**Kick-off: motorised sample tray for the gas chromatograph**

Our injector's turret holds only a few vials, and laboratories want to run through the night unattended. We need a motorised sample tray that stores 100 vials, takes any of them to the turret and brings it back. We plan 3,000 a year.

**Vials.** 2 mL, 12 × 32 mm: body 11.6 mm, 11 mm crimp cap, neck 8.6 mm at most, 33 mm tall with the cap. They stand in four lift-out racks of 25, which another team will draw to suit your tray. Users press a rack home with up to 25 N at the middle of its outer edge. The tray must not tip, even standing loose on a bench.

**Handover.** The turret's place is 180 mm to the right of the tray's centre, its floor 55 mm above the bracket's face. Its pocket holds the vial's lower half. Placing must repeat within 0.5 mm.

**Bracket.** A flat plate 176 mm square, with four M4 screws at 160 × 160 mm and two 5 mm pins 150 mm apart, 68 mm behind the centre.

**Controller.** It exists: a 25-way D-sub socket, three two-phase stepper channels (12 V, 0.4 A peak), 5 V, and four sensor inputs.

**Limits.** Parked, the tray stays within a 370 mm circle and 210 mm height. Mass is 2.5 kg at most with its cable.

**Handling.** If power fails, a lifted vial stays up, and a user can push the mechanism aside with less than 5 N. Bolted down, the tray survives 10 N pressed down on its outermost moving part.

**Surroundings.** 5 to 40 °C; wiped with detergent or 70% ethanol. A vial broken on the tray's floor must not wet the electronics.

**Cost.** €220 ex works, tooling apart.

We have moulding, sheet-metal, machining and electronics shops, and regular suppliers of castings, forgings, extrusions, gears, springs, rubber and sintered parts.

**Design reasoning**

**A hundred places and one outside them**

The job is picking at 100 points and placing at one more, 180 mm from the centre. A gantry could do it, but its gripper, some 8 mm to each side of the vial's axis, would need a rail out to 188 mm. That breaks the 185 mm parked radius, and the beam would lie across racks that users lift out. A turning table moves all the racks and still needs a reach and a lift to get to the turret, so it saves no axis. I choose a fixed round platen with an arm on its hub that turns, reaches and lifts. That uses exactly the controller's three motor channels.

Each rack becomes a quadrant with five radial rows 18° apart, and five vials per row from radius 80 to 140 mm at 15 mm pitch. At radius 80 the rows stand 2 × 80 × sin 9° = 25 mm apart. Less one 11.6 mm body, that leaves a 13.4 mm lane, so jaws 10 mm wide can go down between rows. This gives a hub of 125 mm and a platen of 330 mm.

The turret sets the heights. The platen's floor lies 39 mm above the bracket's face, and I ask the rack team for pocket floors 16.5 mm higher, at 55.5. Cap tops then stand at 88.5 and the arm's underside at 91. A carried vial must pass over the others, so its foot rises to 91.5, a lift of 36 mm. Another 4 mm downward lets the jaws get below the cap: 40 mm in all.

**An arm that has to disappear again**

A fixed rail on the hub would stick out past the parked circle just as the gantry's does. So the guide rods travel with the arm, and their four bronze bushes stay on the rotor. The stroke is 123 mm, which takes the vial's axis from radius 76 to 199 mm. Pushed in, the arm's tail ends 147 mm behind the axis, inside the rim.

The worst load is 10 N at the nose, 211.5 mm out. The frame's front leg then puts 12 N on the two rods, 125 mm beyond the front bushes. Each rod sees 6 × 125 = 750 N·mm on a section modulus of 12 mm³, or 62 MPa, and bends about 0.65 mm over those 125 mm. Rods of 4 mm would bend some 2.4 times as far, so I take 5 mm, hardened and ground.

A fine-pitched lead screw for the reach would lock, and nobody could push the arm in by hand. A moulded rack and pinion can be driven backwards. At a 5.4 mm pitch radius the 0.04 N·m motor gives 7.4 N.

A worm for the turn loses for the same reason. Direct drive at an eighth of a 0.9° step moves the vial 0.39 mm, most of the 0.5 mm allowed. A toothed belt of 5 to 1 brings that to 0.08 mm. The spindle runs in two 6802 bearings with centres 17 mm apart. The 10 N case puts 2,115 / 17 = 124 N on each, which is light for this size. A 40 N wave washer takes out their play.

Thirteen wires must reach the rotor. A slip ring for thirteen does not fit the cost aim, so the spindle is hollow and the wires twist under half a turn each way. A post under the rotor meets a lug on the hub after 347°. There is a price: the vial hangs 5.5 mm beside the arm's centreline to make room for the lift screw, so at radius 80 it trails the arm by 3.9°. Rows in line with the rim slots would leave the inner places of one row up to 1.3° out of reach. The racks must therefore set their rows about 3° clockwise of the slots.

**Lifting and letting go without a fourth motor**

Lifting the whole arm would mean a second guide through the hub, where the wires run, and a load of hundreds of grams. Instead a small carriage runs on two pins in the arm's nose, driven by a size 8 stepper with a 3.5 × 1 screw. The thread's lead angle is about 6°, below the friction angle of acetal on steel (about 9°), so the vial stays up without power.

A powered gripper would need a fourth channel. The turn does its work: the jaws go down beside the vial, the arm turns, and the cap pushes a sprung jaw aside and snaps into its V. The spring gives 1.2 N at 7.5 mm above the pivot, hence 0.95 N at the cap, 9.5 mm below it. To let go, the pocket holds the vial and the arm turns away. I estimate 1.2 N for that; the 0.45 N·m of the turn drive gives 2.3 N at 199 mm. Ledges under the cap carry the weight.

The four sensor inputs go to three home signals and one that reports a vial in the jaws.

**What 3,000 a year pays for**

The volume carries moulds. The platen is one PC-ABS moulding with hub, ribs, rack guides and snap slots, which would otherwise be separate pieces to fit. It asks for even walls of about 3 mm, draft and cored ribs. The cap and the two arm shells follow the same rules at 2.5 mm, the cap's skirt at 2 mm. Rotor and arm frame are die-cast A380, with bores cut in one jig so that rods and bushes line up. Pulley and pinion are glass-filled nylon; rack, carriage and jaw are acetal. Spindle, bearing housing, rods and pins are turned.

Under the platen I considered a cast base, but a folded 2 mm aluminium chassis needs no tool and does the job. Its four outriggers are bent out of the walls' corners. They carry the M4 nuts, the pin holes and rubber feet at 192 × 192 mm, clear of the bracket's plate. A galvanised pan closes the underside. The platen sits on one round dowel hole and one slot, because plastic and aluminium differ by about 0.14 mm over 156 mm for 20 °C.

Motors, bearings, bushes, belt, small pulley, light gates, cable and plug are bought.

**Putting it together**

Bearings go into the housing, and the housing, turn motor and base board onto the chassis. Rotor, pulley and spindle are pressed together, dropped into the bearings and clipped from below, then belted and wired. Platen, pan and cap follow. The arm is built on its frame and set over the bushes; then the rods are pushed through and clipped. The shells close over it with three screws, and the cable gets its plug last.

**Check against the brief**

- 100 vials in four racks: met, if the racks take the 3° offset and 15 mm pitch, and keep clear of the cap's skirt.
- 25 N on a rack, standing loose: met. The load acts 113 mm out in x and y, the feet 96 mm. It tips with 25 × 17 = 425 N·mm; the 17 N weight (without the cable on the bench), even 30 mm off centre, resists with 1,120. Pressed on the rim above a rib, where no rack snaps in, the tray tips at about 24 N, less with the arm out that way. The brief sets no load there; feet 111 mm out would hold 25 N in both cases.
- Handover at 180 mm and 55 mm: met; the jaws reach 199 mm, and the vial's foot goes down to 51.5 mm.
- Repeat within 0.5 mm: to be tested. The rods' 0.04 mm of play, over 60 mm of bushes, lets the vial move up to 0.24 mm sideways with the arm fully out; the rack's backlash adds 0.12 mm along the arm, and the carriage's 0.06 mm of play in its 12.5 mm guide lets the vial's foot, 48 mm lower, swing up to 0.46 mm. Sideways that makes some 0.7 mm, too much unless the play always settles the same way, so the carriage first needs a longer guide or a closer fit.
- Bracket: screws and pins are in place. Two round holes of exactly 5 mm would leave 5 − 5 = 0 play and no room for an error in the pins' pitch. So the hole nearer the turret is 5.05 mm, a sliding fit with 0.05 mm of play, and the other is a slot that gives 0.5 mm each way along the line of the pins. The fit over the two pins is to be tested.
- Controller: plug, channels and inputs fit, if the lift's channel is set to 0.25 A peak. Turn and reach take the full 0.4 A only cold and slow, as 0.4 A × 30 Ω = 12 V uses up the supply. Their torque warm and at speed must be worked out, or windings of lower resistance chosen.
- 370 mm circle: met, 330. Height 210 mm: met, 184.5. Mass 2.5 kg: met, 1.9.
- Vial stays up without power: met by the thread, 6° against a friction angle of 9°, if it runs dry.
- Pushed aside under 5 N: to be tested; I estimate 0.5 N turning with the arm out, 1.2 N with it in, and 3 N pushing in.
- 10 N on the nose: rods and bearings are worked above; the whole arm is to be tested.
- 5 to 40 °C, and PC-ABS under detergent and 70% ethanol: to be tested, above all at screw bosses and inserts.
- Broken vial: to be tested. The two floor openings above the chassis are shut with foam squeezed from 8 to 6 mm. The running gap under the cap is 1 mm high and not sealed, and a splash against the hub could get in there. So the cap has a skirt that hangs 5 mm over the hub's upper edge. To reach that edge, a drop must rise 5 mm while it moves only 1.3 mm inward, and it then strikes the cap's underside above the hub's 3 mm wall. The skirt costs some room beside the racks: from 30 mm above the floor they must stay outside radius 67 mm, which leaves 74.2 − 67 = 7.2 mm before the first vials. What still creeps in is to be seen with a broken vial. The arm is open below, and its lowest board hangs 75 mm above the floor; its boards still need a coating or a splash guard.
- €220: not costed; a priced parts list is due before release. The folded chassis, the one-piece platen, the passive jaw and the missing slip ring serve it.

design.py (build123d, millimetres) builds the pieces and their assembly, and ends with product, the parts list, where each made piece names the folder of its shop programs. Its other words: bodies: what moves as one, the first standing still; joins: how the copies of a body hold; joints: a tree, each at 0 in the pose drawn; after: joints that move first; stops: copies that meet at the end of a range; couples: gears, screws, belts and cables; followers: pushed along until they touch; springs: their two ends; cables: drawn only; order: each copy with the way it comes from, and how far; show: about six seconds of the product at work; comes_out: pulls right out; along: threaded on before the wire is fixed; in_place: wound, tied or threaded where it sits; yearly: how many are made in a year; spec: the ratings, loads, sizes and flows of such a product; harnesses: wires and cables with their ends, holds and runs, cut to length. Part 1 of 2:

FILE: design.py
"""Sample tray for a gas chromatograph: a fixed platen for four racks, and an arm that turns, reaches and lifts 2 mL vials."""
import math

from build123d import *


# Heights above the bench
FOOT_H, CHASSIS_Z, FLOOR_Z, CAP_Z, DECK_Z, ARM_Z = 3, 33, 42, 78, 90, 94
ARM_ANGLE = -13

# Moulds and dies: the lean of faces where steel shuts on steel; the radius of inside corners, and of those beside racks, slots and arm
SHUT_OFF, CORNER_R, ROOT_R = 3, 1, 0.6

# Platen, from its floor
PLATEN_R, PLATEN_WALL, RIM_IN, RIM_H, SKIRT_H = 165, 3, 154.5, 5, 4.5
HUB_R, HUB_H = 62.5, 35
SLOTS, SLOT_R, SLOT_L, SLOT_W = 20, 159.8, 16, 3.5
RIB_FROM, RIB_TO, RIB_W, RIB_H = 82, 144, 5, 10
HOOK_R, HOOK_Z, HOOK_W, CURB_R = 66, 14, 15, 68.5
DRAIN_R, POINTER_R = 144, 138
WEB_ANGLE, MOUNT_R, INSERT_D, INSERT_L = 25, 91, 4, 5  # stiffening webs and screw bosses
SWING, LUG_R, LUG_H, POST_X, POST_Y = 173.6, 52.5, 4, (50.5, 57.2), 3  # the turn's hard stop

# Cap, from its lower edge
WALL, CAP_H, CAP_EDGE, CAP_FLAT, CHANNEL_Y = 2.5, 24, 15, 30, 19.5
CAP_SKIRT_R, CAP_SKIRT_T, CAP_SKIRT_H = 65.8, 2, 6  # hangs below that edge, around the hub
CAP_SCREWS = [(-17, 0), (54, 0)]

# Arm shells, from the hub's axis and the arm's underside
ARM_Y, ARM_REAR, ARM_TIP, SHELL_DRAFT = 17.5, -24, 211.5, 2
HUMP_H, WAIST_H, TOWER_H = 59.5, 47, 90.5
ARM_TOP = [(ARM_TIP, TOWER_H), (175.5, TOWER_H), (165.5, WAIST_H), (36, WAIST_H), (31.5, HUMP_H), (ARM_REAR, HUMP_H)]
SHELL_SCREWS, SCREW_SEAT = [(-17.5, 23), (154, 34.5), (182.5, 70)], 15.1

# Chassis and pan
CHASSIS_X, CHASSIS_Y, CHASSIS_T, PAN_X, PAN_Y, PAN_T = 90, 56, 2, 74, 52, 1.5
GLAND_X, GLAND_Z, EARTH_AT = -20, 16, (12, -40)
WINDOW_X, WINDOW_Y, BASE_SCREWS = (-58.5, -22.5), 24, [(-42, -29), (-42, 29)]
FEET, TOE_R, OUTRIGGER_X, OUTRIGGER_Y, RELIEF_Z = 192, 7, 56, 68, 9  # a foot under each rack bay
BRACKET_PITCH, BRACKET_PINS, BRACKET_PIN_D = 160, [(-75, 68), (75, 68)], 5  # four M4 screws and two pins of the instrument's bracket
BRACKET_PLAY, BRACKET_FLOAT = 0.05, 0.5  # the pins' sliding fit, and the error in their pitch that the slot takes up each way
DOWEL_D, FIXED_DOWEL, SLOT_DOWEL, FLOAT = 3, (-78, 0), (78, 0), 0.6  # from the fixed dowel the platen may be FLOAT long or short
MOUNT_D, SEAL_X, SEAL = 3.6, 65.5, (11, 22, 8)
MOUNTS = [(i * MOUNT_R * math.cos(math.radians(WEB_ANGLE)), j * MOUNT_R * math.sin(math.radians(WEB_ANGLE))) for i in (-1, 1) for j in (-1, 1)]

# Turn drive: a GT2 belt of 230 mm
BIG_TEETH, SMALL_TEETH, BELT_PITCH, TURN_X, BELT_Z = 100, 20, 2, 48, 47.5
NEMA17, NEMA14, SHAFT_D, SHAFT_L = (42.3, 23, 31), (35.2, 20, 26), 5, 24  # side, length, screw pitch
BEARING_IN, BEARING_OUT, BEARING_W = 15, 24, 5  # 6802
SEAT_D = BEARING_OUT - 0.01
HOUSING_Z, HOUSING_D, HOUSING_H, FLANGE_D, FLANGE_H, FLANGE_PCD, LAND_D = 25, 30, 22, 44, 6, 37, 21.6
SPINDLE_Z, SPINDLE_L, BORE_D, COLLAR_D, PULLEY_SEAT, ROTOR_SEAT, FLAT, ROTOR_FLAT = 21, 62.5, 8, 17.5, 16, 13, 7, 5.7
CLIP_Z, CLIP_D, CLIP_W, COLLAR_FROM, COLLAR_TO, ROTOR_FROM, TIGHT = 2.3, 14.3, 1.1, 26, 29, 53.5, 0.03
PULLEY_Z, PULLEY_FACE, POST_DROP, HOME_R, HOME_ANGLE = 46, 8, 9.8, 26, -10
PILLAR_ANGLE, PILLAR_L, BUNDLE_D = 155, 12, 3.2  # the clip that holds the rotor's wires, 3.4 across when loose
PILLAR_X, PILLAR_Y = (FLANGE_PCD / 2 * f(math.radians(PILLAR_ANGLE)) for f in (math.cos, math.sin))

# Reach drive
CAST_DRAFT, DECK_T, PINION_X, REACH = 1.5, 4.5, 27, 123
ROD_Y, ROD_Z, ROD_D, BUSH_D, BUSH_L, BUSHES_X = 8, 6, 5, 8, 8, (-10, 42)
SUPPORTS_X, SUPPORT_TOP, WIRE_HOLE = (-7, 46), 13, (2, 12.5)
MODULE, PINION_TEETH, PINION_Z, PINION_HUB, BACKLASH = 0.6, 18, 13, 5, 0.12
RACK_Z, RACK_TOP, RACK_BACK, RACK_FLANGE = 15.3, 19.5, 12.7, 2.2
RACK_SCREWS, RACK_DOWELS, RACK_MAGNET = [(x, 10) for x in (26, 85, 144)], [(x, 10) for x in (33, 92, 137)], (160.5, 2.5)
PITCH_R, SHAFT_TIP = MODULE * PINION_TEETH / 2, DECK_Z - DECK_T + SHAFT_L - ARM_Z - PINION_Z
LEG_T, LEG_TIP, BEAM_Z, BEAM_TOP, SHELF_Z, SHELF_TOP, FRAME_Y, EYE_Y = 3.5, 1.5, 25, 28, 55, 58, 14, 1.7
REAR_STOP, FRONT_STOP, STOP_Z = BUSHES_X[0], BUSHES_X[1] + BUSH_L + REACH, ROD_Z + BUSH_D / 2
GROOVE_D, GROOVE_W, ROD_END, ROD_PLAY, END_PLAY = 3.2, 0.65, 1.5, 0.04, 0.3  # DIN 6799 grooves
ROD_L = FRONT_STOP - REAR_STOP + 2 * (LEG_T + END_PLAY + GROOVE_W + ROD_END)
ROD_HOLES = [(-ROD_Y, ROD_D), (ROD_Y, ROD_D + 0.1)]  # one rod floats, so that the pair cannot bind

# Lift: the vial's foot goes down to 12.5 above the platen, 4 below the floor of a rack's pocket
VIAL_X, VIAL_Y, LEAD_X, LEAD_Y, PIN_X, PIN_Y = 199, -5.5, 197.5, 3.5, 184, 10
LIFT, LEAD_D, LEAD, LEAD_L, NEMA8, PILOT_D, LIFT_PILOT_D, PILOT_PLAY = 40, 3.5, 1, 57, (20.3, 28, 16), 22, 15, 0.05
PIN_D, PIN_PLAY, STUB_D, STUB_L = 4, 0.06, 3, 9
CARRIAGE_Z, CARRIAGE_H, NUT_TOP, VANE_X, VANE_TOP, VANE_T = 48, 5.5, 4, -16, 4.5, 1.2
PIN_L = SHELF_Z - CARRIAGE_Z + CARRIAGE_H + LIFT + GROOVE_W + ROD_END
MAGNET_D, MAGNET_T, POCKET_R, MOUTH_R, LIP_T = 4, 2, 2.03, 1.6, 0.5

# Jaws, from the vial's axis and the spring's; they take the 11 mm cap of a vial 12x32
CRIMP_R, CRIMP_Z, CRIMP_H = 5.5, 28, 5
JAW_W, JAW_T, JAW_CLOSE, VEE_ANGLE, VEE_Y, PIVOT_Z, LEDGE_Z, LEDGE_T = 10, 2, 7, 25, 2.9, -7.5, -19.5, 1.2
ANVIL_IN, ANVIL_OUT, ANVIL_H, CHEEK_IN, CHEEK_OUT, CHEEK_H, BAR_X = 4.4, 8, 8, 5.2, 7.4, 10.3, (-12.8, -10.5)
JAW_X = -CRIMP_R / math.cos(math.radians(VEE_ANGLE)) - JAW_T
SPRING_D, SPRING_WIRE, SPRING_L = 4, 0.35, ANVIL_IN - JAW_X - JAW_T

# Boards, and the flat cable that rolls between the rotor board and the frame's hood
BOARD_T, BOARD_EDGE, FLEX_Y, HOOD_X, HOOD_Z = 1.6, 14.3, -9.2, (16, 106), 40
FLEX_Z, CLAMPS_X = 1, (37, 99)
ARM_SCREWS, LIFT_SCREWS, LIFT_BOARD_Z, SPACER_T = [(133.5, 3.7), (140.5, 3.7)], [(-5.8, 10), (5.8, 10)], 30, 0.3
GATES = [(2.7, 21.5), (-4, 21.5)]  # for the lift's home and the jaw
TURN_NETS, REACH_NETS, LIFT_NETS = ([f"{motor}_{lead}" for lead in ("A1", "A2", "B1", "B2")] for motor in ("TURN", "REACH", "LIFT"))
SENSORS = ["TURN_HOME", "REACH_HOME", "LIFT_HOME", "VIAL"]
GATE_NETS = ["LIFT_HOME", "VIAL", "+5V", "GND"]
ARM_NETS = GATE_NETS + LIFT_NETS
CABLE_NETS = TURN_NETS + REACH_NETS + LIFT_NETS + ["+5V", "GND"] + [name + "_OUT" for name in SENSORS]

UP = (Align.CENTER, Align.CENTER, Align.MIN)
DOWN = (Align.CENTER, Align.CENTER, Align.MAX)
FLIP, TO_X, TO_FRONT = Rot(180, 0, 0), Rot(0, 90, 0), Rot(90, 0, 0)


def tan(degrees):
    return math.tan(math.radians(degrees))


def peg(d, height, draft=1):
    """A round post on z = 0 that narrows toward its free end; a negative height hangs down."""
    return Solid.make_cone(d / 2, d / 2 - abs(height) * tan(draft), abs(height), Plane(origin=(0, 0, 0), z_dir=(0, 0, height)))


def block(x0, x1, half_y, z, height, draft=1):
    """A drafted block on the x axis, rooted at z; a negative height hangs down."""
    with BuildPart() as p:
        with BuildSketch(Plane(origin=((x0 + x1) / 2, 0, z), x_dir=(1, 0, 0), z_dir=(0, 0, height))):
            Rectangle(x1 - x0, 2 * half_y)
        extrude(amount=abs(height), taper=draft)
    return p.part


def revolved(*points):
    """A round body about z from its (radius, height) outline."""
    with BuildPart() as p:
        with BuildSketch(Plane.XZ):
            Polygon(*points, align=None)
        revolve(axis=Axis.Z)
    return p.part


def prism(plane, half, *points):
    """An outline on a plane, extruded to both sides."""
    with BuildPart() as p:
        with BuildSketch(plane):
            Polygon(*points, align=None)
        extrude(amount=half, both=True)
    return p.part


def square(pitch):
    return [(i * pitch / 2, j * pitch / 2) for i in (-1, 1) for j in (-1, 1)]


def dowel(gap, diamond=False):
    """A moulded pin that crosses a gap into a reamed hole; a diamond pin locates in y only."""
    pin = peg(DOWEL_D + 2 * gap * tan(0.6) - 0.02, gap + 1.8, 0.6)
    return pin & block(-1.1, 1.1, DOWEL_D, 0, gap + 2, 0.6) if diamond else pin


def guide_pocket():
    """The room under a rack guide's hook, open through the floor."""
    ring = revolved((HUB_R - 0.4, -PLATEN_WALL), (HOOK_R + 0.9, -PLATEN_WALL), (HOOK_R, HOOK_Z), (HUB_R - 0.2, HOOK_Z))
    depth = HOOK_Z + PLATEN_WALL
    return ring & block(50, 80, HOOK_W / 2 + depth * tan(SHUT_OFF), -PLATEN_WALL, depth, SHUT_OFF)


def rack_guide():
    """Hook, pad and curb that take the inner corners of two racks."""
    with BuildPart() as p:
        inside = HUB_R - 1
        add(revolved((inside, 0), (HUB_R + 1.7, 0), (HUB_R + 1.3, HOOK_Z + 0.5), (inside, HOOK_Z + 0.5)) & block(50, 80, 16, 0, 20))
        add(revolved((inside, HOOK_Z), (HOOK_R, HOOK_Z), (HOOK_R - 0.6, HOOK_Z + 4), (inside, HOOK_Z + 4)) & block(50, 80, HOOK_W / 2, HOOK_Z, 4))
        add(revolved((inside, 0), (CURB_R, 0), (CURB_R - 0.2, 3.5), (inside, 3.5)) & block(50, 80, 10.2, 0, 4, 2))
    return p.part


def rib_bevel():
    return prism(Plane.XZ, RIB_W, (RIB_TO + 1, 4), (RIB_TO + 1, 11), (RIB_TO - 6, 11))


def make_platen():
    under, roof = -PLATEN_WALL, RIM_H - WALL
    with BuildPart() as p:
        with BuildSketch(Plane.XZ) as section:
            Polygon((HUB_R - PLATEN_WALL, HUB_H), (HUB_R - 2, under), (RIM_IN + 2.4, under), (RIM_IN + 2.7, roof),
                    (PLATEN_R - 2.6, roof), (PLATEN_R - 2.3, -SKIRT_H), (PLATEN_R, -SKIRT_H), (PLATEN_R - 0.2, RIM_H),
                    (RIM_IN + 0.2, RIM_H), (RIM_IN - 0.2, 0), (HUB_R + 1, 0), (HUB_R, HUB_H), align=None)
            chamfer([v for v in section.vertices() if v.Y > roof + 1 and v.X > RIM_IN], 0.4)
            fillet(section.vertices().filter_by_position(Axis.Y, -1, roof + 1), ROOT_R)
        revolve(axis=Axis.Z)
        # ribs between the racks, cored from below, and the guides in line with them
        with PolarLocations(0, 4):
            add([block(RIB_FROM, RIB_TO, RIB_W / 2, 0, RIB_H, 2) - rib_bevel(), rack_guide()])
            add([block(RIB_FROM + 2, RIB_TO - 2.4, 1.1, under, RIB_H, 1.5) - Pos(0, 0, -2.5) * rib_bevel(), guide_pocket()], mode=Mode.SUBTRACT)
        # rim slots; the middle one of each bay has a ramp that leads the rack's snap tab in
        foot = SLOT_R + SLOT_W / 2 - 0.15
        ramp = revolved((foot, RIM_H - 1), (PLATEN_R - 0.2, RIM_H - 1), (PLATEN_R - 0.3, RIM_H + 3), (PLATEN_R - 1.2, RIM_H + 3), (foot, RIM_H))
        with PolarLocations(0, 4, 45):
            add(ramp & block(RIM_IN, PLATEN_R + 5, SLOT_L / 2 + 0.5, roof, 6, 2))
        with Locations((0, 0, roof)), PolarLocations(SLOT_R, SLOTS, 180 / SLOTS):
            Box(SLOT_W, SLOT_L, 2 * WALL, align=UP, mode=Mode.SUBTRACT)
        with BuildSketch():
            with PolarLocations(DRAIN_R, 1, -45):
                SlotOverall(8, 4.5)
        extrude(amount=under, mode=Mode.SUBTRACT)
        # pointer that shows which way the tray goes into its bracket
        with BuildSketch():
            with PolarLocations(POINTER_R, 1, -135):
                RegularPolygon(5.4, 3)
                RegularPolygon(3.8, 3, mode=Mode.SUBTRACT)
        extrude(amount=0.3)
        for side in (-1, 1):
            with PolarLocations(0, 4, side * WEB_ANGLE):
                add(block(HUB_R - 1, RIM_IN + 1.5, 0.9, under, -4))
        # the lug that the rotor's post meets, flank on flank, from either side
        post = POST_Y - (DECK_Z - DECK_T - FLOOR_Z - HUB_H) * tan(CAST_DRAFT)
        flank = [(-r, r * tan(180 - SWING) + post / math.cos(math.radians(SWING))) for r in (LUG_R, HUB_R - 1.5)]
        with BuildSketch(Plane.XY.offset(HUB_H)):
            Polygon(*flank, *flipped(flank[::-1]), align=None)
        extrude(amount=-LUG_H, taper=1)
        with Locations([(x, y, under) for x, y in MOUNTS]):
            add(peg(2 * INSERT_D, CHASSIS_Z - FLOOR_Z - under))
        with Locations([(x, y, CHASSIS_Z - FLOOR_Z) for x, y in MOUNTS]):
            Cylinder(INSERT_D / 2, INSERT_L + 1.5, align=UP, mode=Mode.SUBTRACT)
        add([Pos(x, y, under) * FLIP * dowel(FLOOR_Z + under - CHASSIS_Z) for x, y in (FIXED_DOWEL, SLOT_DOWEL)])
    return p.part


def cap_body(inset):
    """The cap's outer form, or the room inside a wall of that thickness."""
    top, edge, floor = CAP_H - inset, CAP_EDGE - inset, DECK_Z - CAP_Z + WALL - inset
    half = [(HUB_R + 0.5, 0), (HUB_R + 0.5, edge), (CAP_FLAT, top), (CHANNEL_Y + inset, top), (CHANNEL_Y - 0.3 + inset, floor)]
    return peg(2 * (HUB_R - inset), CAP_H, 2) & prism(Plane.YZ, HUB_R + 1, *half, *[(-y, z) for y, z in reversed(half)])


def make_cap():
    deck = DECK_Z - CAP_Z
    with BuildPart() as room:
        add(cap_body(WALL))
        fillet(room.edges().filter_by_position(Axis.Z, deck - 1, CAP_H), CORNER_R)
    with BuildPart() as p:
        add(cap_body(0))
        fillet([e for e in p.edges() if e.geom_type != GeomType.LINE and e.bounding_box().min.Z > CAP_EDGE], 1.2)
        fillet(p.edges().filter_by(Axis.X).group_by(Axis.Z)[0], ROOT_R)
        add(room.part, mode=Mode.SUBTRACT)
        # the skirt over the hub's upper edge, which keeps splashes out of the running gap
        inside = CAP_SKIRT_R - CAP_SKIRT_T
        add(revolved((HUB_R - 1, 0), (inside - 0.8, 0), (inside - 0.2, -0.6), (inside, -CAP_SKIRT_H), (CAP_SKIRT_R, -CAP_SKIRT_H),
                     (CAP_SKIRT_R - 0.3, CAP_SKIRT_T - 0.5), (CAP_SKIRT_R - 0.8, CAP_SKIRT_T), (HUB_R + 0.5, CAP_SKIRT_T), (HUB_R - 1, CAP_SKIRT_T + 1.5)))
        # label recesses along the channel
        with BuildSketch(Plane.XY.offset(CAP_H)):
            with Locations((0, -(CHANNEL_Y + CAP_FLAT) / 2 - 0.2), (0, (CHANNEL_Y + CAP_FLAT) / 2 + 0.2)):
                Rectangle(2 * HUB_R, 8.5)
            Circle(HUB_R - 3, mode=Mode.INTERSECT)
        extrude(amount=-0.3, mode=Mode.SUBTRACT)
        with BuildSketch(Plane.XY.offset(deck)):  # window for the rod supports
            with Locations(((BUSHES_X[0] + BUSHES_X[1] + BUSH_L) / 2, 0)):
                RectangleRounded(BUSHES_X[1] + BUSH_L - BUSHES_X[0] + 1.2, 32.6, 1)
            with Locations(CAP_SCREWS):
                Circle(1.7)
        extrude(amount=WALL, mode=Mode.SUBTRACT)
    return p.part


def arm_outline(inset, bottom):
    with BuildSketch() as s:
        Polygon((ARM_REAR, bottom - inset), (ARM_TIP, bottom - inset), *ARM_TOP, align=None)
        if inset:
            offset(amount=-inset, kind=Kind.INTERSECTION)
        fillet(s.vertices().filter_by_position(Axis.Y, 1, WAIST_H + 1), 3 + inset)
        fillet(s.vertices().filter_by_position(Axis.Y, HUMP_H - 4, TOWER_H), max(3 - inset, 2))
    return s.sketch


def shell_body():
    with BuildPart() as p:
        with BuildSketch(Plane.XZ):
            add(arm_outline(0, 0))
        extrude(amount=ARM_Y, taper=SHELL_DRAFT)
        fillet(p.edges().group_by(Axis.Y)[0].filter_by_position(Axis.Z, 2, TOWER_H), 1.8)
        split(bisect_by=Plane.XY.rotated((-SHUT_OFF, 0, 0)))  # the mould shuts along the open underside
    return p.part


def shell_half():
    """The hollow half on the -y side with its three bosses, open below."""
    with BuildPart() as room:
        with BuildSketch(Plane.XZ):
            add(arm_outline(WALL, -5))
        extrude(amount=ARM_Y - WALL, taper=SHELL_DRAFT)
        fillet(room.edges().group_by(Axis.Y)[0].filter_by_position(Axis.Z, 2, TOWER_H), CORNER_R)
    with BuildPart() as p:
        add(shell_body())
        add(room.part, mode=Mode.SUBTRACT)
        with Locations(Plane.XZ.offset(ARM_Y - WALL)):
            with Locations(SHELL_SCREWS):
                add(peg(6.6, WALL - ARM_Y, 0.6))
            with Locations(SHELL_SCREWS[0]):
                add(block(-5.5, -1.5, 0.8, 0, WALL - ARM_Y + EYE_Y + 0.5, 0.6))
        add(frame_eyes(), mode=Mode.SUBTRACT)
    return p.part


def shell_lap(inset):
    """The band along roof and ends in which the two shells overlap."""
    with BuildSketch() as s:
        add(arm_outline(inset, -5))
        add(arm_outline(WALL, -8), mode=Mode.SUBTRACT)
        Polygon((ARM_REAR, -9), (ARM_TIP, -9), (ARM_TIP, 1), (ARM_REAR, 1), align=None, mode=Mode.SUBTRACT)
    return s.sketch


def make_front_shell():
    with BuildPart() as p:
        add(shell_half())
        with BuildSketch(Plane.XZ):
            add(shell_lap(1.2))
            offset(amount=0.1, kind=Kind.INTERSECTION)
        extrude(amount=1.3, mode=Mode.SUBTRACT)
        with Locations(Plane.XZ.offset(ARM_Y - WALL)), Locations(SHELL_SCREWS):
            add(peg(9, -1.5))
        with Locations(Plane.XZ.offset(ARM_Y)), Locations(SHELL_SCREWS):
            add([peg(6.8, SCREW_SEAT - ARM_Y, 3), peg(3.5, -ARM_Y, 0.5)], mode=Mode.SUBTRACT)
    return p.part


def make_back_shell():
    with BuildPart() as p:
        add(shell_half().mirror(Plane.XZ))
        with BuildSketch(Plane.XZ):
            add(shell_lap(1.3))
        extrude(amount=1.1)
        with Locations(Plane.XZ), Locations(SHELL_SCREWS):
            add(peg(2.5, WALL - ARM_Y, 0.5), mode=Mode.SUBTRACT)
    return p.part


def chassis_cutouts():
    """All that is cut out of the chassis' deck but the fixed dowel's hole; the motor's slots tension the belt, and the others take up the platen's length."""
    with BuildSketch() as s:
        Circle(HOUSING_D / 2 + 0.1)
        with PolarLocations(FLANGE_PCD / 2, 3):
            Circle(1.7)
        with Locations(MOUNTS[:2]):
            Circle(MOUNT_D / 2)
        with Locations(MOUNTS[2:]):
            SlotCenterToCenter(2 * FLOAT, MOUNT_D)
        with Locations(SLOT_DOWEL):
            SlotCenterToCenter(2 * FLOAT, DOWEL_D + 0.1)
        with Locations(*BASE_SCREWS, EARTH_AT):
            Circle(2.1)
        with Locations((TURN_X, 0)):
            SlotCenterToCenter(2, 22.6)
            with GridLocations(NEMA17[2], NEMA17[2], 2, 2):
                SlotCenterToCenter(2, 3.4)
        with Locations((sum(WINDOW_X) / 2, 0)):
            RectangleRounded(WINDOW_X[1] - WINDOW_X[0], 2 * WINDOW_Y, 2)
    return s.sketch


def outriggers():
    """The two on the +y side, from their bend outward. Each carries a foot, and a nut for the bracket."""
    root, toe = CHASSIS_Y + CHASSIS_T, FEET / 2 + TOE_R
    with BuildSketch() as s:
        Polygon((OUTRIGGER_X, root), (CHASSIS_X, root), (CHASSIS_X, OUTRIGGER_Y), (toe, toe - 2 * TOE_R), (toe, toe), (toe - 3 * TOE_R, toe),
                (OUTRIGGER_X, OUTRIGGER_Y), align=None)
        fillet([v for v in s.vertices() if v.Y > root], TOE_R)
        with Locations((BRACKET_PITCH / 2, BRACKET_PITCH / 2)):
            Circle(2.7, mode=Mode.SUBTRACT)
        mirror(about=Plane.YZ)
    return s.sketch


def make_chassis():
    drop, sole = CHASSIS_Z - FOOT_H - PAN_T, FOOT_H - CHASSIS_Z
    with BuildPart() as feet:
        extrude(Pos(0, 0, sole) * outriggers(), amount=CHASSIS_T, dir=(0, 0, 1))
        revolve(feet.faces().group_by(Axis.Y)[0], Axis((0, CHASSIS_Y + CHASSIS_T, sole + 2 * CHASSIS_T), (-1, 0, 0)), 90)
        mirror(about=Plane.XZ)
    with BuildPart() as p:
        with BuildSketch(Plane.YZ):
            for inset, mode in ((0, Mode.ADD), (CHASSIS_T, Mode.SUBTRACT)):
                with Locations((0, -drop)):
                    RectangleRounded(2 * (CHASSIS_Y - inset), 2 * (drop - inset), 2 * CHASSIS_T - inset, mode=mode)
            split(bisect_by=Plane.XZ.offset(drop), keep=Keep.BOTTOM)
        extrude(amount=CHASSIS_X, both=True)
        extrude(chassis_cutouts(), amount=-CHASSIS_T, mode=Mode.SUBTRACT)
        with Locations(Pos(GLAND_X, -CHASSIS_Y, GLAND_Z - CHASSIS_Z) * Rot(90, 0, 0)):
            Cylinder(8.1, 3 * CHASSIS_T, mode=Mode.SUBTRACT)
        with BuildSketch(Plane.XZ):  # the walls' corners are bent out, beside reliefs
            with Locations((OUTRIGGER_X - CHASSIS_T, sole)):
                Rectangle(CHASSIS_X, 2 * CHASSIS_T, align=Align.MIN)
            with Locations((OUTRIGGER_X - CHASSIS_T / 2, sole)):
                SlotOverall(2 * (RELIEF_Z - FOOT_H), CHASSIS_T, rotation=90)
            mirror(about=Plane.YZ)
        extrude(amount=CHASSIS_Y + 1, both=True, mode=Mode.SUBTRACT)
        add(feet.part)
        for places, d in (([FIXED_DOWEL], DOWEL_D), (BRACKET_PINS[1:], BRACKET_PIN_D + BRACKET_PLAY)):
            with Locations(places):
                Hole(d / 2, CHASSIS_Z)
        with BuildSketch():  # the pin farther from the turret gets a slot
            with Locations(BRACKET_PINS[0]):
                SlotCenterToCenter(2 * BRACKET_FLOAT, BRACKET_PIN_D + BRACKET_PLAY)
        extrude(amount=-CHASSIS_Z, mode=Mode.SUBTRACT)
    return p.part


def make_drip_seal():
    """Closed-cell pad that shuts a guide's pocket above the chassis; the platen squeezes it by a quarter."""
    with BuildPart() as p:
        with BuildSketch():
            RectangleRounded(*SEAL[:2], 1)
        extrude(amount=SEAL[2])
    return p.part


def make_pan():
    high = CHASSIS_Z - CHASSIS_T - FOOT_H
    with BuildPart() as p:
        with BuildSketch(Plane.XZ) as s:
            Polygon((0, 0), (PAN_X, 0), (PAN_X, high - PAN_T), (CHASSIS_X, high - PAN_T), (CHASSIS_X, high),
                    (PAN_X - PAN_T, high), (PAN_X - PAN_T, PAN_T), (0, PAN_T), align=None)
            fillet([v for v in s.vertices() if 0 < v.X < CHASSIS_X and v.Y in (0, high)], 2 * PAN_T)
            fillet([v for v in s.vertices() if (v.X, v.Y) in ((PAN_X, high - PAN_T), (PAN_X - PAN_T, PAN_T))], PAN_T)
            mirror(about=Plane.YZ)
        extrude(amount=PAN_Y, both=True)
        with Locations([(x, y, high) for x, y in MOUNTS]):
            Hole(MOUNT_D / 2, PAN_T)
    return p.part


def make_housing():
    seat, land, far = SEAT_D / 2, LAND_D / 2, HOUSING_H - BEARING_W
    with BuildPart() as p:
        add(revolved((seat, 0), (FLANGE_D / 2, 0), (FLANGE_D / 2, FLANGE_H), (HOUSING_D / 2, FLANGE_H), (HOUSING_D / 2, HOUSING_H),
                     (seat, HOUSING_H), (seat, far), (land, far), (land, BEARING_W), (seat, BEARING_W)))
        chamfer(p.edges().filter_by(GeomType.CIRCLE).group_by(Axis.Z)[-1], 0.3)
        with Locations(*PolarLocations(FLANGE_PCD / 2, 3).locations, (PILLAR_X, PILLAR_Y)):
            Cylinder(1.5, FLANGE_H, align=UP, mode=Mode.SUBTRACT)
    return p.part


def make_spindle():
    """The pulley's seat is knurled; the two flats time the home magnet to the arm."""
    with BuildPart() as p:
        for d, start, end in ((BEARING_IN, 0, CLIP_Z), (CLIP_D, CLIP_Z, CLIP_Z + CLIP_W), (BEARING_IN, CLIP_Z + CLIP_W, COLLAR_FROM),
                              (COLLAR_D, COLLAR_FROM, COLLAR_TO), (PULLEY_SEAT, COLLAR_TO, ROTOR_FROM), (ROTOR_SEAT + TIGHT, ROTOR_FROM, SPINDLE_L)):
            with Locations((0, 0, start)):
                Cylinder(d / 2, end - start, align=UP)
        Hole(BORE_D / 2, SPINDLE_L)
        chamfer([e for e in p.edges().filter_by(GeomType.CIRCLE) if e.center().Z in (0, SPINDLE_L)], 0.5)
        with Locations((-FLAT - 2, 0, COLLAR_TO), (-ROTOR_FLAT - 2, 0, ROTOR_FROM + 1)):
            Box(4, PULLEY_SEAT, SPINDLE_L, align=UP, mode=Mode.SUBTRACT)
    return p.part


def pulley_r(teeth):
    """Radius over the tips of a GT2 pulley."""
    return teeth * BELT_PITCH / math.pi / 2 - 0.25


def pulley_teeth(teeth):
    with BuildSketch() as s:
        Circle(pulley_r(teeth))
        with PolarLocations(pulley_r(teeth) - 0.15, teeth):
            Circle(0.6, mode=Mode.SUBTRACT)
    return s.sketch


def d_shape(d, flat):
    with BuildSketch() as s:
        Circle(d / 2)
        split(bisect_by=Plane.YZ.offset(flat), keep=Keep.BOTTOM)
    return s.sketch


def make_large_pulley():
    tip, face, seat, drop = pulley_r(BIG_TEETH), PULLEY_FACE, SPINDLE_Z + COLLAR_TO - PULLEY_Z, POST_DROP
    with BuildPart() as p:
        extrude(pulley_teeth(BIG_TEETH), amount=face)
        add(peg(2 * tip - 5.4, face), mode=Mode.SUBTRACT)
        with Locations((0, 0, face)):
            Cylinder(tip + 1.5, 2, align=UP)
            add([peg(PULLEY_SEAT + 5, 4), peg(PULLEY_SEAT + 5, seat - face)])
            fillet([e for e in p.edges().filter_by_position(Axis.Z, face - 1, face + 3) if e.is_closed and e.radius < tip], CORNER_R)
            with PolarLocations(0, 6, HOME_ANGLE + 30):
                add(block(PULLEY_SEAT / 2 + 1, tip - 2, 0.7, 0, -3))
        extrude(Rot(0, 0, 180) * d_shape(PULLEY_SEAT - 0.08, FLAT - 0.02), amount=2 * face, mode=Mode.SUBTRACT)
        # the post that carries the home magnet down to the base board
        with PolarLocations(HOME_R, 1, HOME_ANGLE):
            with Locations((0, 0, face)):
                add(peg(8, -face - drop, 0.6))
            with Locations((0, 0, face + 2)):
                add(peg(4.6, -face - drop + 2), mode=Mode.SUBTRACT)
            with Locations((0, 0, -drop)):
                Cylinder(POCKET_R, MAGNET_T, align=UP, mode=Mode.SUBTRACT)
    return p.part


ROTOR_ROD_Z, ROTOR_TOP, ROTOR_FOOT = (z - DECK_Z for z in (ARM_Z + ROD_Z, ARM_Z + SUPPORT_TOP, SPINDLE_Z + ROTOR_FROM))
SEAT_DEPTH, KEY_X, KEY_Z = SPINDLE_L - ROTOR_FROM + 1.5, -11.5, ROTOR_FOOT + 4.5


def rotor_casting():
    rear, front, half = CAP_SCREWS[0][0] - 4.5, CAP_SCREWS[1][0] + 4, NEMA14[0] / 2
    with BuildPart() as p:
        with BuildSketch(-Plane.XY) as s:
            side = [(rear, 6), (SUPPORTS_X[0] - 4, half), (SUPPORTS_X[1] + 4, half), (front, 5)]
            Polygon(*side, *[(x, -y) for x, y in reversed(side)], align=None)
            fillet(s.vertices(), 3)
        extrude(amount=DECK_T, taper=CAST_DRAFT)
        for x in SUPPORTS_X:
            add(block(x - 2.5, x + 2.5, ROD_Y + 6, 0, ROTOR_TOP, CAST_DRAFT))
        with Locations((0, 0, -DECK_T)):
            add([peg(17.6, ROTOR_FOOT + DECK_T, CAST_DRAFT), block(KEY_X, -6, 3.2, 0, ROTOR_FOOT + DECK_T, CAST_DRAFT)])
        fillet([e for face in p.faces().filter_by(Axis.Z) for wire in face.inner_wires() for e in wire.edges()], 0.55)
        add(block(*POST_X, POST_Y, -DECK_T, FLOOR_Z + HUB_H - LUG_H - DECK_Z + DECK_T, CAST_DRAFT))
        with Locations((0, 0, ROTOR_FOOT)):
            add([peg(BORE_D + 0.8, -ROTOR_FOOT, CAST_DRAFT), peg(ROTOR_SEAT - 1, SEAT_DEPTH, 2)], mode=Mode.SUBTRACT)
        with Locations((PINION_X, 0, -DECK_T)):
            add(peg(PILOT_D - 0.5, DECK_T, 2), mode=Mode.SUBTRACT)
        with Locations((*WIRE_HOLE, -DECK_T)):
            add(peg(5.4, DECK_T, 3), mode=Mode.SUBTRACT)
    return p.part


def drilled(d, depth):
    """A blind hole down from z = 0, with the drill's point."""
    return revolved((0, 0), (0, -depth - 0.3 * d), (d / 2, -depth), (d / 2, 0))


def make_rotor():
    with BuildPart() as p:
        add(rotor_casting())
        with Locations(Pos(0, 0, ROTOR_FOOT) * FLIP):
            add(drilled(ROTOR_SEAT, SEAT_DEPTH), mode=Mode.SUBTRACT)
        with Locations(Plane.YZ), Locations((-ROD_Y, ROTOR_ROD_Z), (ROD_Y, ROTOR_ROD_Z)):
            Hole(BUSH_D / 2, HUB_R)
        with Locations((PINION_X, 0)):
            Hole((PILOT_D + PILOT_PLAY) / 2, DECK_T)
            with GridLocations(NEMA14[2], NEMA14[2], 2, 2):
                Hole(1.7, DECK_T)
        with Locations(CAP_SCREWS):
            Hole(1.5, DECK_T + 1)
            add(drilled(2.5, DECK_T + 3), mode=Mode.SUBTRACT)
        with Locations(-Plane.YZ), Locations((0, -KEY_Z)):
            Cylinder(1.5, -KEY_X, align=UP, mode=Mode.SUBTRACT)
        with Locations([(x, 0, ROTOR_TOP) for x in SUPPORTS_X]):
            Hole(1, 5)
            add(drilled(1.6, 6.5), mode=Mode.SUBTRACT)
    return p.part


def make_pinion():
    base = PITCH_R * math.cos(math.radians(20))

    def flank(r, side):
        pressure = math.acos(min(base / r, 1))
        angle = (math.pi * MODULE / 2 - BACKLASH) / (2 * PITCH_R) + tan(20) - math.radians(20) - math.tan(pressure) + pressure
        return r * math.cos(angle), side * r * math.sin(angle)

    root, tip, face = PITCH_R - 1.25 * MODULE, PITCH_R + MODULE, RACK_TOP - PINION_Z
    with BuildSketch() as tooth:
        with BuildLine():
            for side in (-1, 1):
                Line(flank(root - 0.2, side), flank(base, side))
                ThreePointArc(flank(base, side), flank(PITCH_R, side), flank(tip, side))
            for r in (root - 0.2, tip):
                Line(flank(r, -1), flank(r, 1))
        make_face()
    with BuildPart() as p:
        with BuildSketch():
            Circle(root)
            with PolarLocations(0, PINION_TEETH):
                add(tooth.sketch)
        extrude(amount=face)
        add(peg(9, -PINION_HUB))
        # a D-shaped bore, on whose floor the shaft's tip seats
        extrude(Pos(0, 0, SHAFT_TIP) * d_shape(SHAFT_D - 0.06, SHAFT_D / 2 - 0.52), amount=-SHAFT_TIP - PINION_HUB, mode=Mode.SUBTRACT)
        for z, d, depth in ((-PINION_HUB, SHAFT_D + 0.5, 1.5), (face, 4, SHAFT_TIP - face)):
            with Locations((0, 0, z)):
                add(peg(d, depth, 3), mode=Mode.SUBTRACT)
    return p.part


def magnet_pocket():
    """Entered from z = 0, under a lip that is heat-staked over the magnet."""
    return revolved((0, -1), (MOUTH_R, -1), (MOUTH_R, LIP_T), (POCKET_R, LIP_T), (POCKET_R, LIP_T + MAGNET_T), (0, LIP_T + MAGNET_T))


RACK_POCKET = Pos(*RACK_MAGNET, RACK_TOP - RACK_FLANGE)


def make_rack():
    pitch, root, flange = math.pi * MODULE, PITCH_R + 1.25 * MODULE, RACK_FLANGE
    start, end = PINION_X - 3 * pitch, PINION_X + REACH + 3 * pitch
    with BuildPart() as p:
        with BuildSketch(Plane.XY.offset(RACK_Z)):
            Polygon((start - 1, root), (end + 1, root), (end + 1, root + 1.8), (start - 1, root + 1.8), align=None)
            with Locations([(start + i * pitch, root) for i in range(int((end - start) / pitch) + 1)]):
                Trapezoid(pitch / 2 + 2.5 * MODULE * tan(20), 2.25 * MODULE, 70, rotation=180, align=(Align.CENTER, Align.MIN))
        extrude(amount=RACK_TOP - RACK_Z)
        with BuildSketch(Plane.XY.offset(RACK_TOP)):
            Polygon((start - 1, root), (RACK_MAGNET[0] - 3.5, root), (RACK_MAGNET[0] - 3.5, -1), (RACK_MAGNET[0] + 3.5, -1),
                    (RACK_MAGNET[0] + 3.5, RACK_BACK), (start - 1, RACK_BACK), align=None)
        extrude(amount=-flange)
        with Locations((*RACK_MAGNET, RACK_TOP)):
            add(peg(6.6, 1.5))
        add(RACK_POCKET * magnet_pocket(), mode=Mode.SUBTRACT)
        with Locations([(x, y, RACK_TOP) for x, y in RACK_SCREWS]):
            add(peg(5, BEAM_Z - RACK_TOP))
        with Locations([(x, y, RACK_TOP) for x, y in RACK_DOWELS]):
            add(dowel(BEAM_Z - RACK_TOP, diamond=True))
        with Locations([(x, y, BEAM_Z) for x, y in RACK_SCREWS]):
            add(peg(1.85, RACK_TOP - flange - BEAM_Z, 0.5), mode=Mode.SUBTRACT)
    return p.part


def lean(x, z, way=1):
    """A point at height z on a drafted face that passes x at the top of the bushes."""
    return x + way * (z - STOP_Z) * tan(CAST_DRAFT), z


def frame_eyes():
    """The two upright webs that the shells' bosses clamp."""
    (x1, _), (x2, _) = SHELL_SCREWS[:2]
    return [block(x1 - 3.4, REAR_STOP - 2, EYE_Y, BEAM_TOP, -10, CAST_DRAFT), block(x2 - 5.5, x2 + 5.5, EYE_Y, BEAM_TOP, 11, CAST_DRAFT)]


REAR_FACE, FRONT_FACE = REAR_STOP - LEG_T, FRONT_STOP + LEG_T
WALL_FACE = Plane(origin=(lean(FRONT_FACE, LIFT_BOARD_Z)[0], 0, LIFT_BOARD_Z), x_dir=(0, 1, 0), z_dir=(1, 0, -tan(CAST_DRAFT)))
PINS = [(PIN_X, PIN_Y), (PIN_X, -PIN_Y)]


def wall_back(z):
    """A point at height z on the back of the shelf's wall, along which the die's parting steps up."""
    return lean(FRONT_STOP, SHELF_TOP)[0] - (SHELF_TOP - z) * tan(SHUT_OFF), z


def hood(wall):
    """The room for the flat cable's loop, open to the front; with a wall, its outside."""
    (rear, front), top, foot = HOOD_X, HOOD_Z + wall, BEAM_Z + wall
    side = prism(Plane.XZ, 100, (rear - 4 - 0.8 * wall, foot), (front + 18 + 0.4 * wall, foot), (front + 0.4 * wall, top), (rear - 0.8 * wall, top))
    return side & Pos(0, wall - 52.2) * block(0, FRONT_STOP, 50, foot, top - foot, CAST_DRAFT)


def frame_casting():
    nose = LEAD_X + 10.4
    with BuildPart() as p:
        add(prism(Plane.XZ, FRAME_Y, lean(REAR_FACE, LEG_TIP, -1), lean(REAR_STOP, LEG_TIP), lean(REAR_STOP, BEAM_Z), lean(FRONT_STOP, BEAM_Z, -1),
                  lean(FRONT_STOP, LEG_TIP, -1), lean(FRONT_FACE, LEG_TIP), lean(FRONT_FACE, SHELF_Z), (nose, SHELF_Z), (nose + 0.1, SHELF_TOP),
                  wall_back(SHELF_TOP), wall_back(BEAM_TOP), lean(REAR_FACE, BEAM_TOP, -1)))
        fillet([e for e in p.edges().filter_by(Axis.Y) if e.center().Z in (BEAM_Z, SHELF_Z) and e.center().X < LEAD_X], 0.8)
        add(hood(BEAM_TOP - BEAM_Z))
        add(block(ARM_REAR, ARM_TIP, FRAME_Y, SHELF_TOP, -SHELF_TOP, CAST_DRAFT), mode=Mode.INTERSECT)
        add([*frame_eyes(), block(REAR_STOP - 2, SHELL_SCREWS[1][0], EYE_Y, BEAM_TOP, 5, CAST_DRAFT)])
        fillet([e for e in p.edges().filter_by(Axis.X) if abs(e.center().Y) < 2 and abs(e.center().Z - BEAM_TOP) < 0.1 and e.length > 15], 0.6)
        add(hood(0), mode=Mode.SUBTRACT)
        fillet([e for e in p.edges() if abs(e.center().Z - HOOD_Z) < 0.01 and e.center().Y > FLEX_Y and e.center().X < HOOD_X[1] + 1], 1.5)
        # the gap between the front legs passes the lift's wires
        add(block(FRONT_STOP - 12.5, FRONT_FACE + 4, 3.8, LEG_TIP, 44, CAST_DRAFT), mode=Mode.SUBTRACT)
        with Locations([(x, y, SHELF_TOP) for x, y in PINS]):
            add(peg(6.4, SHELF_Z + STUB_L - SHELF_TOP, CAST_DRAFT))
        with Locations((LEAD_X, LEAD_Y, SHELF_Z)):
            add(peg(LIFT_PILOT_D - 0.5, SHELF_TOP - SHELF_Z, 3), mode=Mode.SUBTRACT)
    return p.part


def make_arm_frame():
    with BuildPart() as p:
        add(frame_casting())
        for y, d in ROD_HOLES:
            with Locations(Plane.YZ), Locations((y, ROD_Z)):
                Hole(d / 2, ARM_TIP)
        with Locations(Plane.XZ), Locations(SHELL_SCREWS[:2]):
            Hole(1.6, FRAME_Y)
        for places, d in ((RACK_SCREWS, 2.4), (RACK_DOWELS, DOWEL_D), (ARM_SCREWS, 2), (PINS, STUB_D), ([(LEAD_X, LEAD_Y)], LIFT_PILOT_D + PILOT_PLAY),
                          ([(LEAD_X + x, LEAD_Y + y) for x, y in square(NEMA8[2])], 2.2)):
            with Locations(places):
                Hole(d / 2, TOWER_H)
        with Locations(WALL_FACE), Locations(LIFT_SCREWS):
            Hole(1, 5)
    return p.part


def make_guide_rod():
    with BuildPart() as p:
        Cylinder((ROD_D - ROD_PLAY) / 2, ROD_L, align=UP)
        chamfer(p.edges().filter_by(GeomType.CIRCLE), 0.3)
        with Locations((0, 0, ROD_END), (0, 0, ROD_L - ROD_END - GROOVE_W)):
            add(ring(GROOVE_D, ROD_D, GROOVE_W), mode=Mode.SUBTRACT)
    return p.part


def make_guide_pin():
    """Only the stub is pressed, from below, until the shoulder seats."""
    with BuildPart() as p:
        Cylinder((PIN_D - PIN_PLAY) / 2, PIN_L, align=UP)
        Cylinder((STUB_D + TIGHT) / 2, PIN_L + STUB_L, align=UP)
        chamfer([e for e in p.edges().filter_by(GeomType.CIRCLE) if abs(e.center().Z - PIN_L) > 1], 0.3)
        add(Pos(0, 0, ROD_END) * ring(GROOVE_D, PIN_D, GROOVE_W), mode=Mode.SUBTRACT)
    return p.part


NUT_AT, GUIDE_AT, EYE_AT = ((x - VIAL_X, y - VIAL_Y) for x, y in [(LEAD_X, LEAD_Y), *PINS])
# place, outside, top and bore of the nut, the long guide, and the looser eye that keeps the carriage from turning
CARRIAGE_BOSSES = [(NUT_AT, 7.2, NUT_TOP, LEAD_D), (GUIDE_AT, 7, SHELF_Z - CARRIAGE_Z, PIN_D), (EYE_AT, 7, 0.5, PIN_D + 0.1)]


def both_sides(*points):
    """An outline that is symmetric about the x axis."""
    return Polygon(*points, *flipped(points[::-1]), align=None)


def cap_recess():
    """The fixed jaw's flat, between its ledge and its root."""
    return Pos(CRIMP_R, 0, LEDGE_Z + ANVIL_H / 2) * Rot(0, -90, 0) * block(-ANVIL_H / 2, ANVIL_H / 2, JAW_W, 0, 60, -0.6)


def carriage_moulding():
    with BuildPart() as p:
        with GridLocations(1, CHEEK_IN + CHEEK_OUT, 1, 2):
            add(block(BAR_X[1] - 0.3, ANVIL_OUT, (CHEEK_OUT - CHEEK_IN) / 2, 0, -CHEEK_H, 0.6))
        add(block(ANVIL_OUT - 2.2, ANVIL_OUT, CHEEK_OUT, 0, -CHEEK_H, 0.6))
        with Locations((0, (GUIDE_AT[1] - CHEEK_OUT) / 2)):
            add(block(*BAR_X, (GUIDE_AT[1] + CHEEK_OUT) / 2, 0, -CARRIAGE_H, 0.6))
        # the fixed jaw, with a lead-in at each side, and the spring's seat above it
        with BuildSketch(-Plane.XY):
            both_sides((ANVIL_OUT, JAW_W / 2), (ANVIL_IN + 1.8, JAW_W / 2), (ANVIL_IN, JAW_W / 4))
        extrude(amount=LEDGE_T - LEDGE_Z, taper=0.6)
        add(cap_recess(), mode=Mode.SUBTRACT)
        add([block(ANVIL_IN, ANVIL_OUT - 1, JAW_W / 4, 0, 2.6, 0.6), Plane.YZ.offset(ANVIL_IN + 0.1) * peg(3.1, -1.9, 5)])
        # the stop for the empty jaw, and the vane that marks the lift's home
        add(block(BAR_X[0] + 1, JAW_X + PIVOT_Z * tan(JAW_CLOSE), 1.2, 0, -2.5, 0.6))
        with Locations((0, GATES[0][0] - VIAL_Y)):
            add(block(VANE_X, BAR_X[1], VANE_T / 2, 0, VANE_TOP, 0.6))
        for place, d, top, bore in CARRIAGE_BOSSES:
            with Locations(place):
                add([peg(d, top, 0.6), peg(d, -CARRIAGE_H, 0.6)])
                add(Pos(0, 0, -CARRIAGE_H) * peg(bore - 0.2 - LEAD * (place == NUT_AT), CARRIAGE_H + top, 0.5), mode=Mode.SUBTRACT)
    return p.part


def make_carriage():
    with BuildPart() as p:
        add(carriage_moulding())
        for place, _, _, bore in CARRIAGE_BOSSES:
            with Locations(place):
                Hole(bore / 2, CHEEK_H)
        with Locations(Plane.XZ), Locations((JAW_X, PIVOT_Z)):
            Hole(0.75, CHEEK_OUT)
    return p.part


def jaw_moulding():
    """About its pivot. Its V squares the cap against the fixed jaw, its ledge lies under the cap, and its ramps let the cap in from either side.
    Without a vial it closes further, and its vane stays 0.8 short of where it cuts the light gate."""
    ledge, tail, ridge = LEDGE_Z - PIVOT_Z, VANE_TOP - PIVOT_Z, JAW_T + VEE_Y * tan(VEE_ANGLE)
    with BuildPart() as p:
        add(prism(Plane.XZ, JAW_W / 2, (JAW_T, ledge - LEDGE_T), (JAW_T, tail), (0, tail), (0, -JAW_T), (0.6, ledge - LEDGE_T)))
        with BuildSketch(Plane.XZ):
            Circle(JAW_T)
            split(bisect_by=Plane.YZ, keep=Keep.BOTTOM)
        extrude(amount=JAW_W / 2 - 0.2, both=True)
        with BuildSketch(Plane.XY.offset(ledge - LEDGE_T)):
            both_sides((ridge, VEE_Y + 0.4), (JAW_T, JAW_W / 2))
        extrude(amount=LEDGE_T + CRIMP_H)
        with BuildSketch(Plane.XY.offset(ledge)):
            Polygon((JAW_T, 0), (ridge, -VEE_Y), (ridge, VEE_Y), align=None)
        extrude(amount=CRIMP_H, mode=Mode.SUBTRACT)
        with Locations(Pos(JAW_T, 0, -PIVOT_Z) * TO_X):
            add(peg(3.1, 1.8, 5))
        with Locations(Pos(0, GATES[1][0] - VIAL_Y, tail) * TO_X):
            add(block(0, 2.6, VANE_T / 2, 0, VANE_X - JAW_X, 0.6))
    return p.part


def make_jaw():
    with BuildPart() as p:
        add(jaw_moulding())
        with Locations(Plane.XZ):
            Hole(0.8, JAW_W)
    return p.part


def make_jaw_spring():
    return ring(SPRING_D - 2 * SPRING_WIRE, SPRING_D, SPRING_L)


def board(outline, holes):
    with BuildPart() as p:
        with BuildSketch() as s:
            Polygon(*outline, align=None)
            fillet(s.vertices(), 1)
            for places, d in holes:
                with Locations(places):
                    Circle(d / 2, mode=Mode.SUBTRACT)
        extrude(amount=BOARD_T)
    return p.part


def corners(x0, x1, y0, y1):
    return [(x0, y0), (x1, y0), (x1, y1), (x0, y1)]


def flipped(places):
    """Places as seen on a board that lies with its parts down."""
    return [(x, -y) for x, y in places]


BASE_BOARD = corners(WINDOW_X[0] + 1, WINDOW_X[1] + 0.5, -33, 33), [(BASE_SCREWS, 3.2)]
ROTOR_BOARD = ([(-9.5, -4.5), (PINION_X - 7, -4.5), (PINION_X - 7, 6.6), (PINION_X + 7, 6.6), (PINION_X + 7, -5), (49.5, -5), (49.5, BOARD_EDGE), (-9.5, BOARD_EDGE)],
               [([(x, 0) for x in SUPPORTS_X], 2.2)])
ARM_BOARD = corners(130.5, 151, -6.8, BOARD_EDGE), [(flipped(ARM_SCREWS), 2.2)]
LIFT_BOARD = corners(-9, 9, 0, 24.4), [(LIFT_SCREWS, 2.2)]


def make_base_board():
    return board(*BASE_BOARD)


def make_rotor_board():
    return board(*ROTOR_BOARD)


def make_arm_board():
    return board(*ARM_BOARD)


def make_lift_board():
    return board(*LIFT_BOARD)


# Bought parts


def ring(bore, d, height):
    return revolved((bore / 2, 0), (d / 2, 0), (d / 2, height), (bore / 2, height))


def make_screw(d, length, head_d, head_h, point=0.0):
    """A pan head screw with a cross recess; a tapping screw has a point."""
    with BuildPart() as p:
        tip = (0.3, point) if point else (0.38 * d, 0.12 * d)
        add(revolved((0, -length), (tip[0], -length), (d / 2, tip[1] - length), (d / 2, 0),
                     (head_d / 2, 0), (head_d / 2, head_h / 2), (0.3 * head_d, head_h), (0, head_h)))
        with Locations((0, 0, head_h)), PolarLocations(0, 2, 0, 180):
            Box(d, d / 4, 0.6 * head_h, align=DOWN, mode=Mode.SUBTRACT)
    return p.part


def make_socket_screw(d, length, head_h=0):
    """A cap screw, or without a head a set screw."""
    with BuildPart() as p:
        Cylinder(d / 2, length, align=DOWN)
        if head_h:
            Cylinder(2.75, head_h, align=UP)
        with BuildSketch(Plane.XY.offset(head_h)):
            RegularPolygon(1.25 if head_h else d / 4, 6, major_radius=False)
        extrude(amount=-1.2, mode=Mode.SUBTRACT)
    return p.part


def make_e_clip():
    with BuildPart() as p:
        add(ring(GROOVE_D, 7, 0.6))
        add(prism(Plane.XY, 1, (0, -1.35), (4, -1.5), (4, 1.5), (0, 1.35)), mode=Mode.SUBTRACT)
    return p.part


def make_circlip():
    with BuildPart() as p:
        add(ring(CLIP_D, 18.6, 1))
        with Locations((9.3, 0)):
            Box(4, 7, 1, align=UP)
            Box(6, 1.4, 1, align=UP, mode=Mode.SUBTRACT)
            with GridLocations(1, 4.2, 1, 2):
                Hole(0.85, 1)
    return p.part


def make_stepper(side, length, pitch):
    """NEMA face on z = 0, JST PH socket toward +y."""
    with BuildPart() as p:
        Box(side, side, length, align=DOWN)
        chamfer(p.edges().filter_by(Axis.Z), side / 10)
        Cylinder(PILOT_D / 2, 2, align=UP)
        Hole(SHAFT_D / 2 + 0.03, 10)
        with GridLocations(pitch, pitch, 2, 2):
            Hole(1.5, 4.5)
        with Locations((0, side / 2 + 3, 4 - length)):
            Box(16, 6, 6.5)
            with Locations((0, 0.7)):
                Box(14, 4.6, 4.7, mode=Mode.SUBTRACT)
    return p.part


def make_motor_shaft(d, length, flat_from):
    with BuildPart() as p:
        with Locations((0, 0, -8)):
            Cylinder(d / 2, 8 + flat_from, align=UP)
        extrude(d_shape(d, d / 2 - 0.5), amount=length)
    return p.part


def make_linear_stepper(side, length, pitch):
    """NEMA face on z = 0. Its shaft is the lead screw, and its ball bearings take the thrust."""
    with BuildPart() as p:
        Box(side, side, length, align=DOWN)
        chamfer(p.edges().filter_by(Axis.Z), side / 10)
        Cylinder(LIFT_PILOT_D / 2, 1.5, align=UP)
        Hole(LEAD_D / 2 + 0.03, 20)
        with GridLocations(pitch, pitch, 2, 2):
            Hole(1, 3)
    return p.part


def make_light_gate():
    with BuildPart() as p:
        Box(6, 4, 5, align=UP)
        with Locations((0, 0, 1.5)):
            Box(3, 4, 5, align=UP, mode=Mode.SUBTRACT)
    return p.part

def make_pillar():
    with BuildPart() as p:
        with BuildSketch():
            RegularPolygon(2.75, 6, major_radius=False)
        extrude(amount=PILLAR_L)
        Cylinder(1.5, PILLAR_L + 5, align=UP)
        Hole(1.5, 7)
    return p.part


def make_cable_clip():
    """A P-clip, hanging from its screw hole."""
    r = BUNDLE_D / 2 + 1
    with BuildPart() as p:
        with BuildSketch(Plane.YZ):
            Polygon((-PILLAR_Y, -2), (4, -2), (4, 0), (-PILLAR_Y, 0), align=None)
            with Locations((-PILLAR_Y, -r)):
                Circle(r)
                Circle(BUNDLE_D / 2, mode=Mode.SUBTRACT)
        extrude(amount=3.5, both=True)
        Hole(1.6, 2)
    return p.part


def make_flex_clamp():
    """Latched shut on the flat cable."""
    with BuildPart() as p:
        Box(5, 8.5, 2 * FLEX_Z + 0.4, align=UP)
        with Locations((0, 0, FLEX_Z)):
            Box(5, 5, 0.15, mode=Mode.SUBTRACT)
    return p.part


def make_small_pulley():
    with BuildPart() as p:
        Cylinder(8, 7.5, align=DOWN)
        extrude(pulley_teeth(SMALL_TEETH), amount=7)
        with Locations((0, 0, 7)):
            Cylinder(8, 1.2, align=UP)
        Hole(SHAFT_D / 2, 9)
        with Locations(Plane.YZ), Locations((0, -3.5)):
            Cylinder(1.5, 8, align=UP, mode=Mode.SUBTRACT)
    return p.part


def make_belt():  # its back, without the teeth
    with BuildPart() as p:
        with BuildSketch():
            for more, mode in ((0.7, Mode.ADD), (0, Mode.SUBTRACT)):
                big, small = pulley_r(BIG_TEETH) + more, pulley_r(SMALL_TEETH) + more
                c = (big - small) / TURN_X
                s = math.sqrt(1 - c * c)
                with BuildLine():
                    ThreePointArc((big * c, big * s), (-big, 0), (big * c, -big * s))
                    ThreePointArc((TURN_X + small * c, small * s), (TURN_X + small, 0), (TURN_X + small * c, -small * s))
                    for i in (-1, 1):
                        Line((big * c, i * big * s), (TURN_X + small * c, i * small * s))
                make_face(mode=mode)
        extrude(amount=6)
    return p.part


def make_wire_grommet():
    with BuildPart() as p:
        add(peg(5.4, DECK_T, 3))
        with Locations((0, 0, -0.4), (0, 0, DECK_T + 0.4)):
            Cylinder(3.2, 0.8)
        Hole(1.6, 2 * DECK_T)
    return p.part


def make_gland_nut():
    with BuildPart() as p:
        with BuildSketch():
            RegularPolygon(9.5, 6, major_radius=False)
            Circle(8, mode=Mode.SUBTRACT)
        extrude(amount=3)
    return p.part
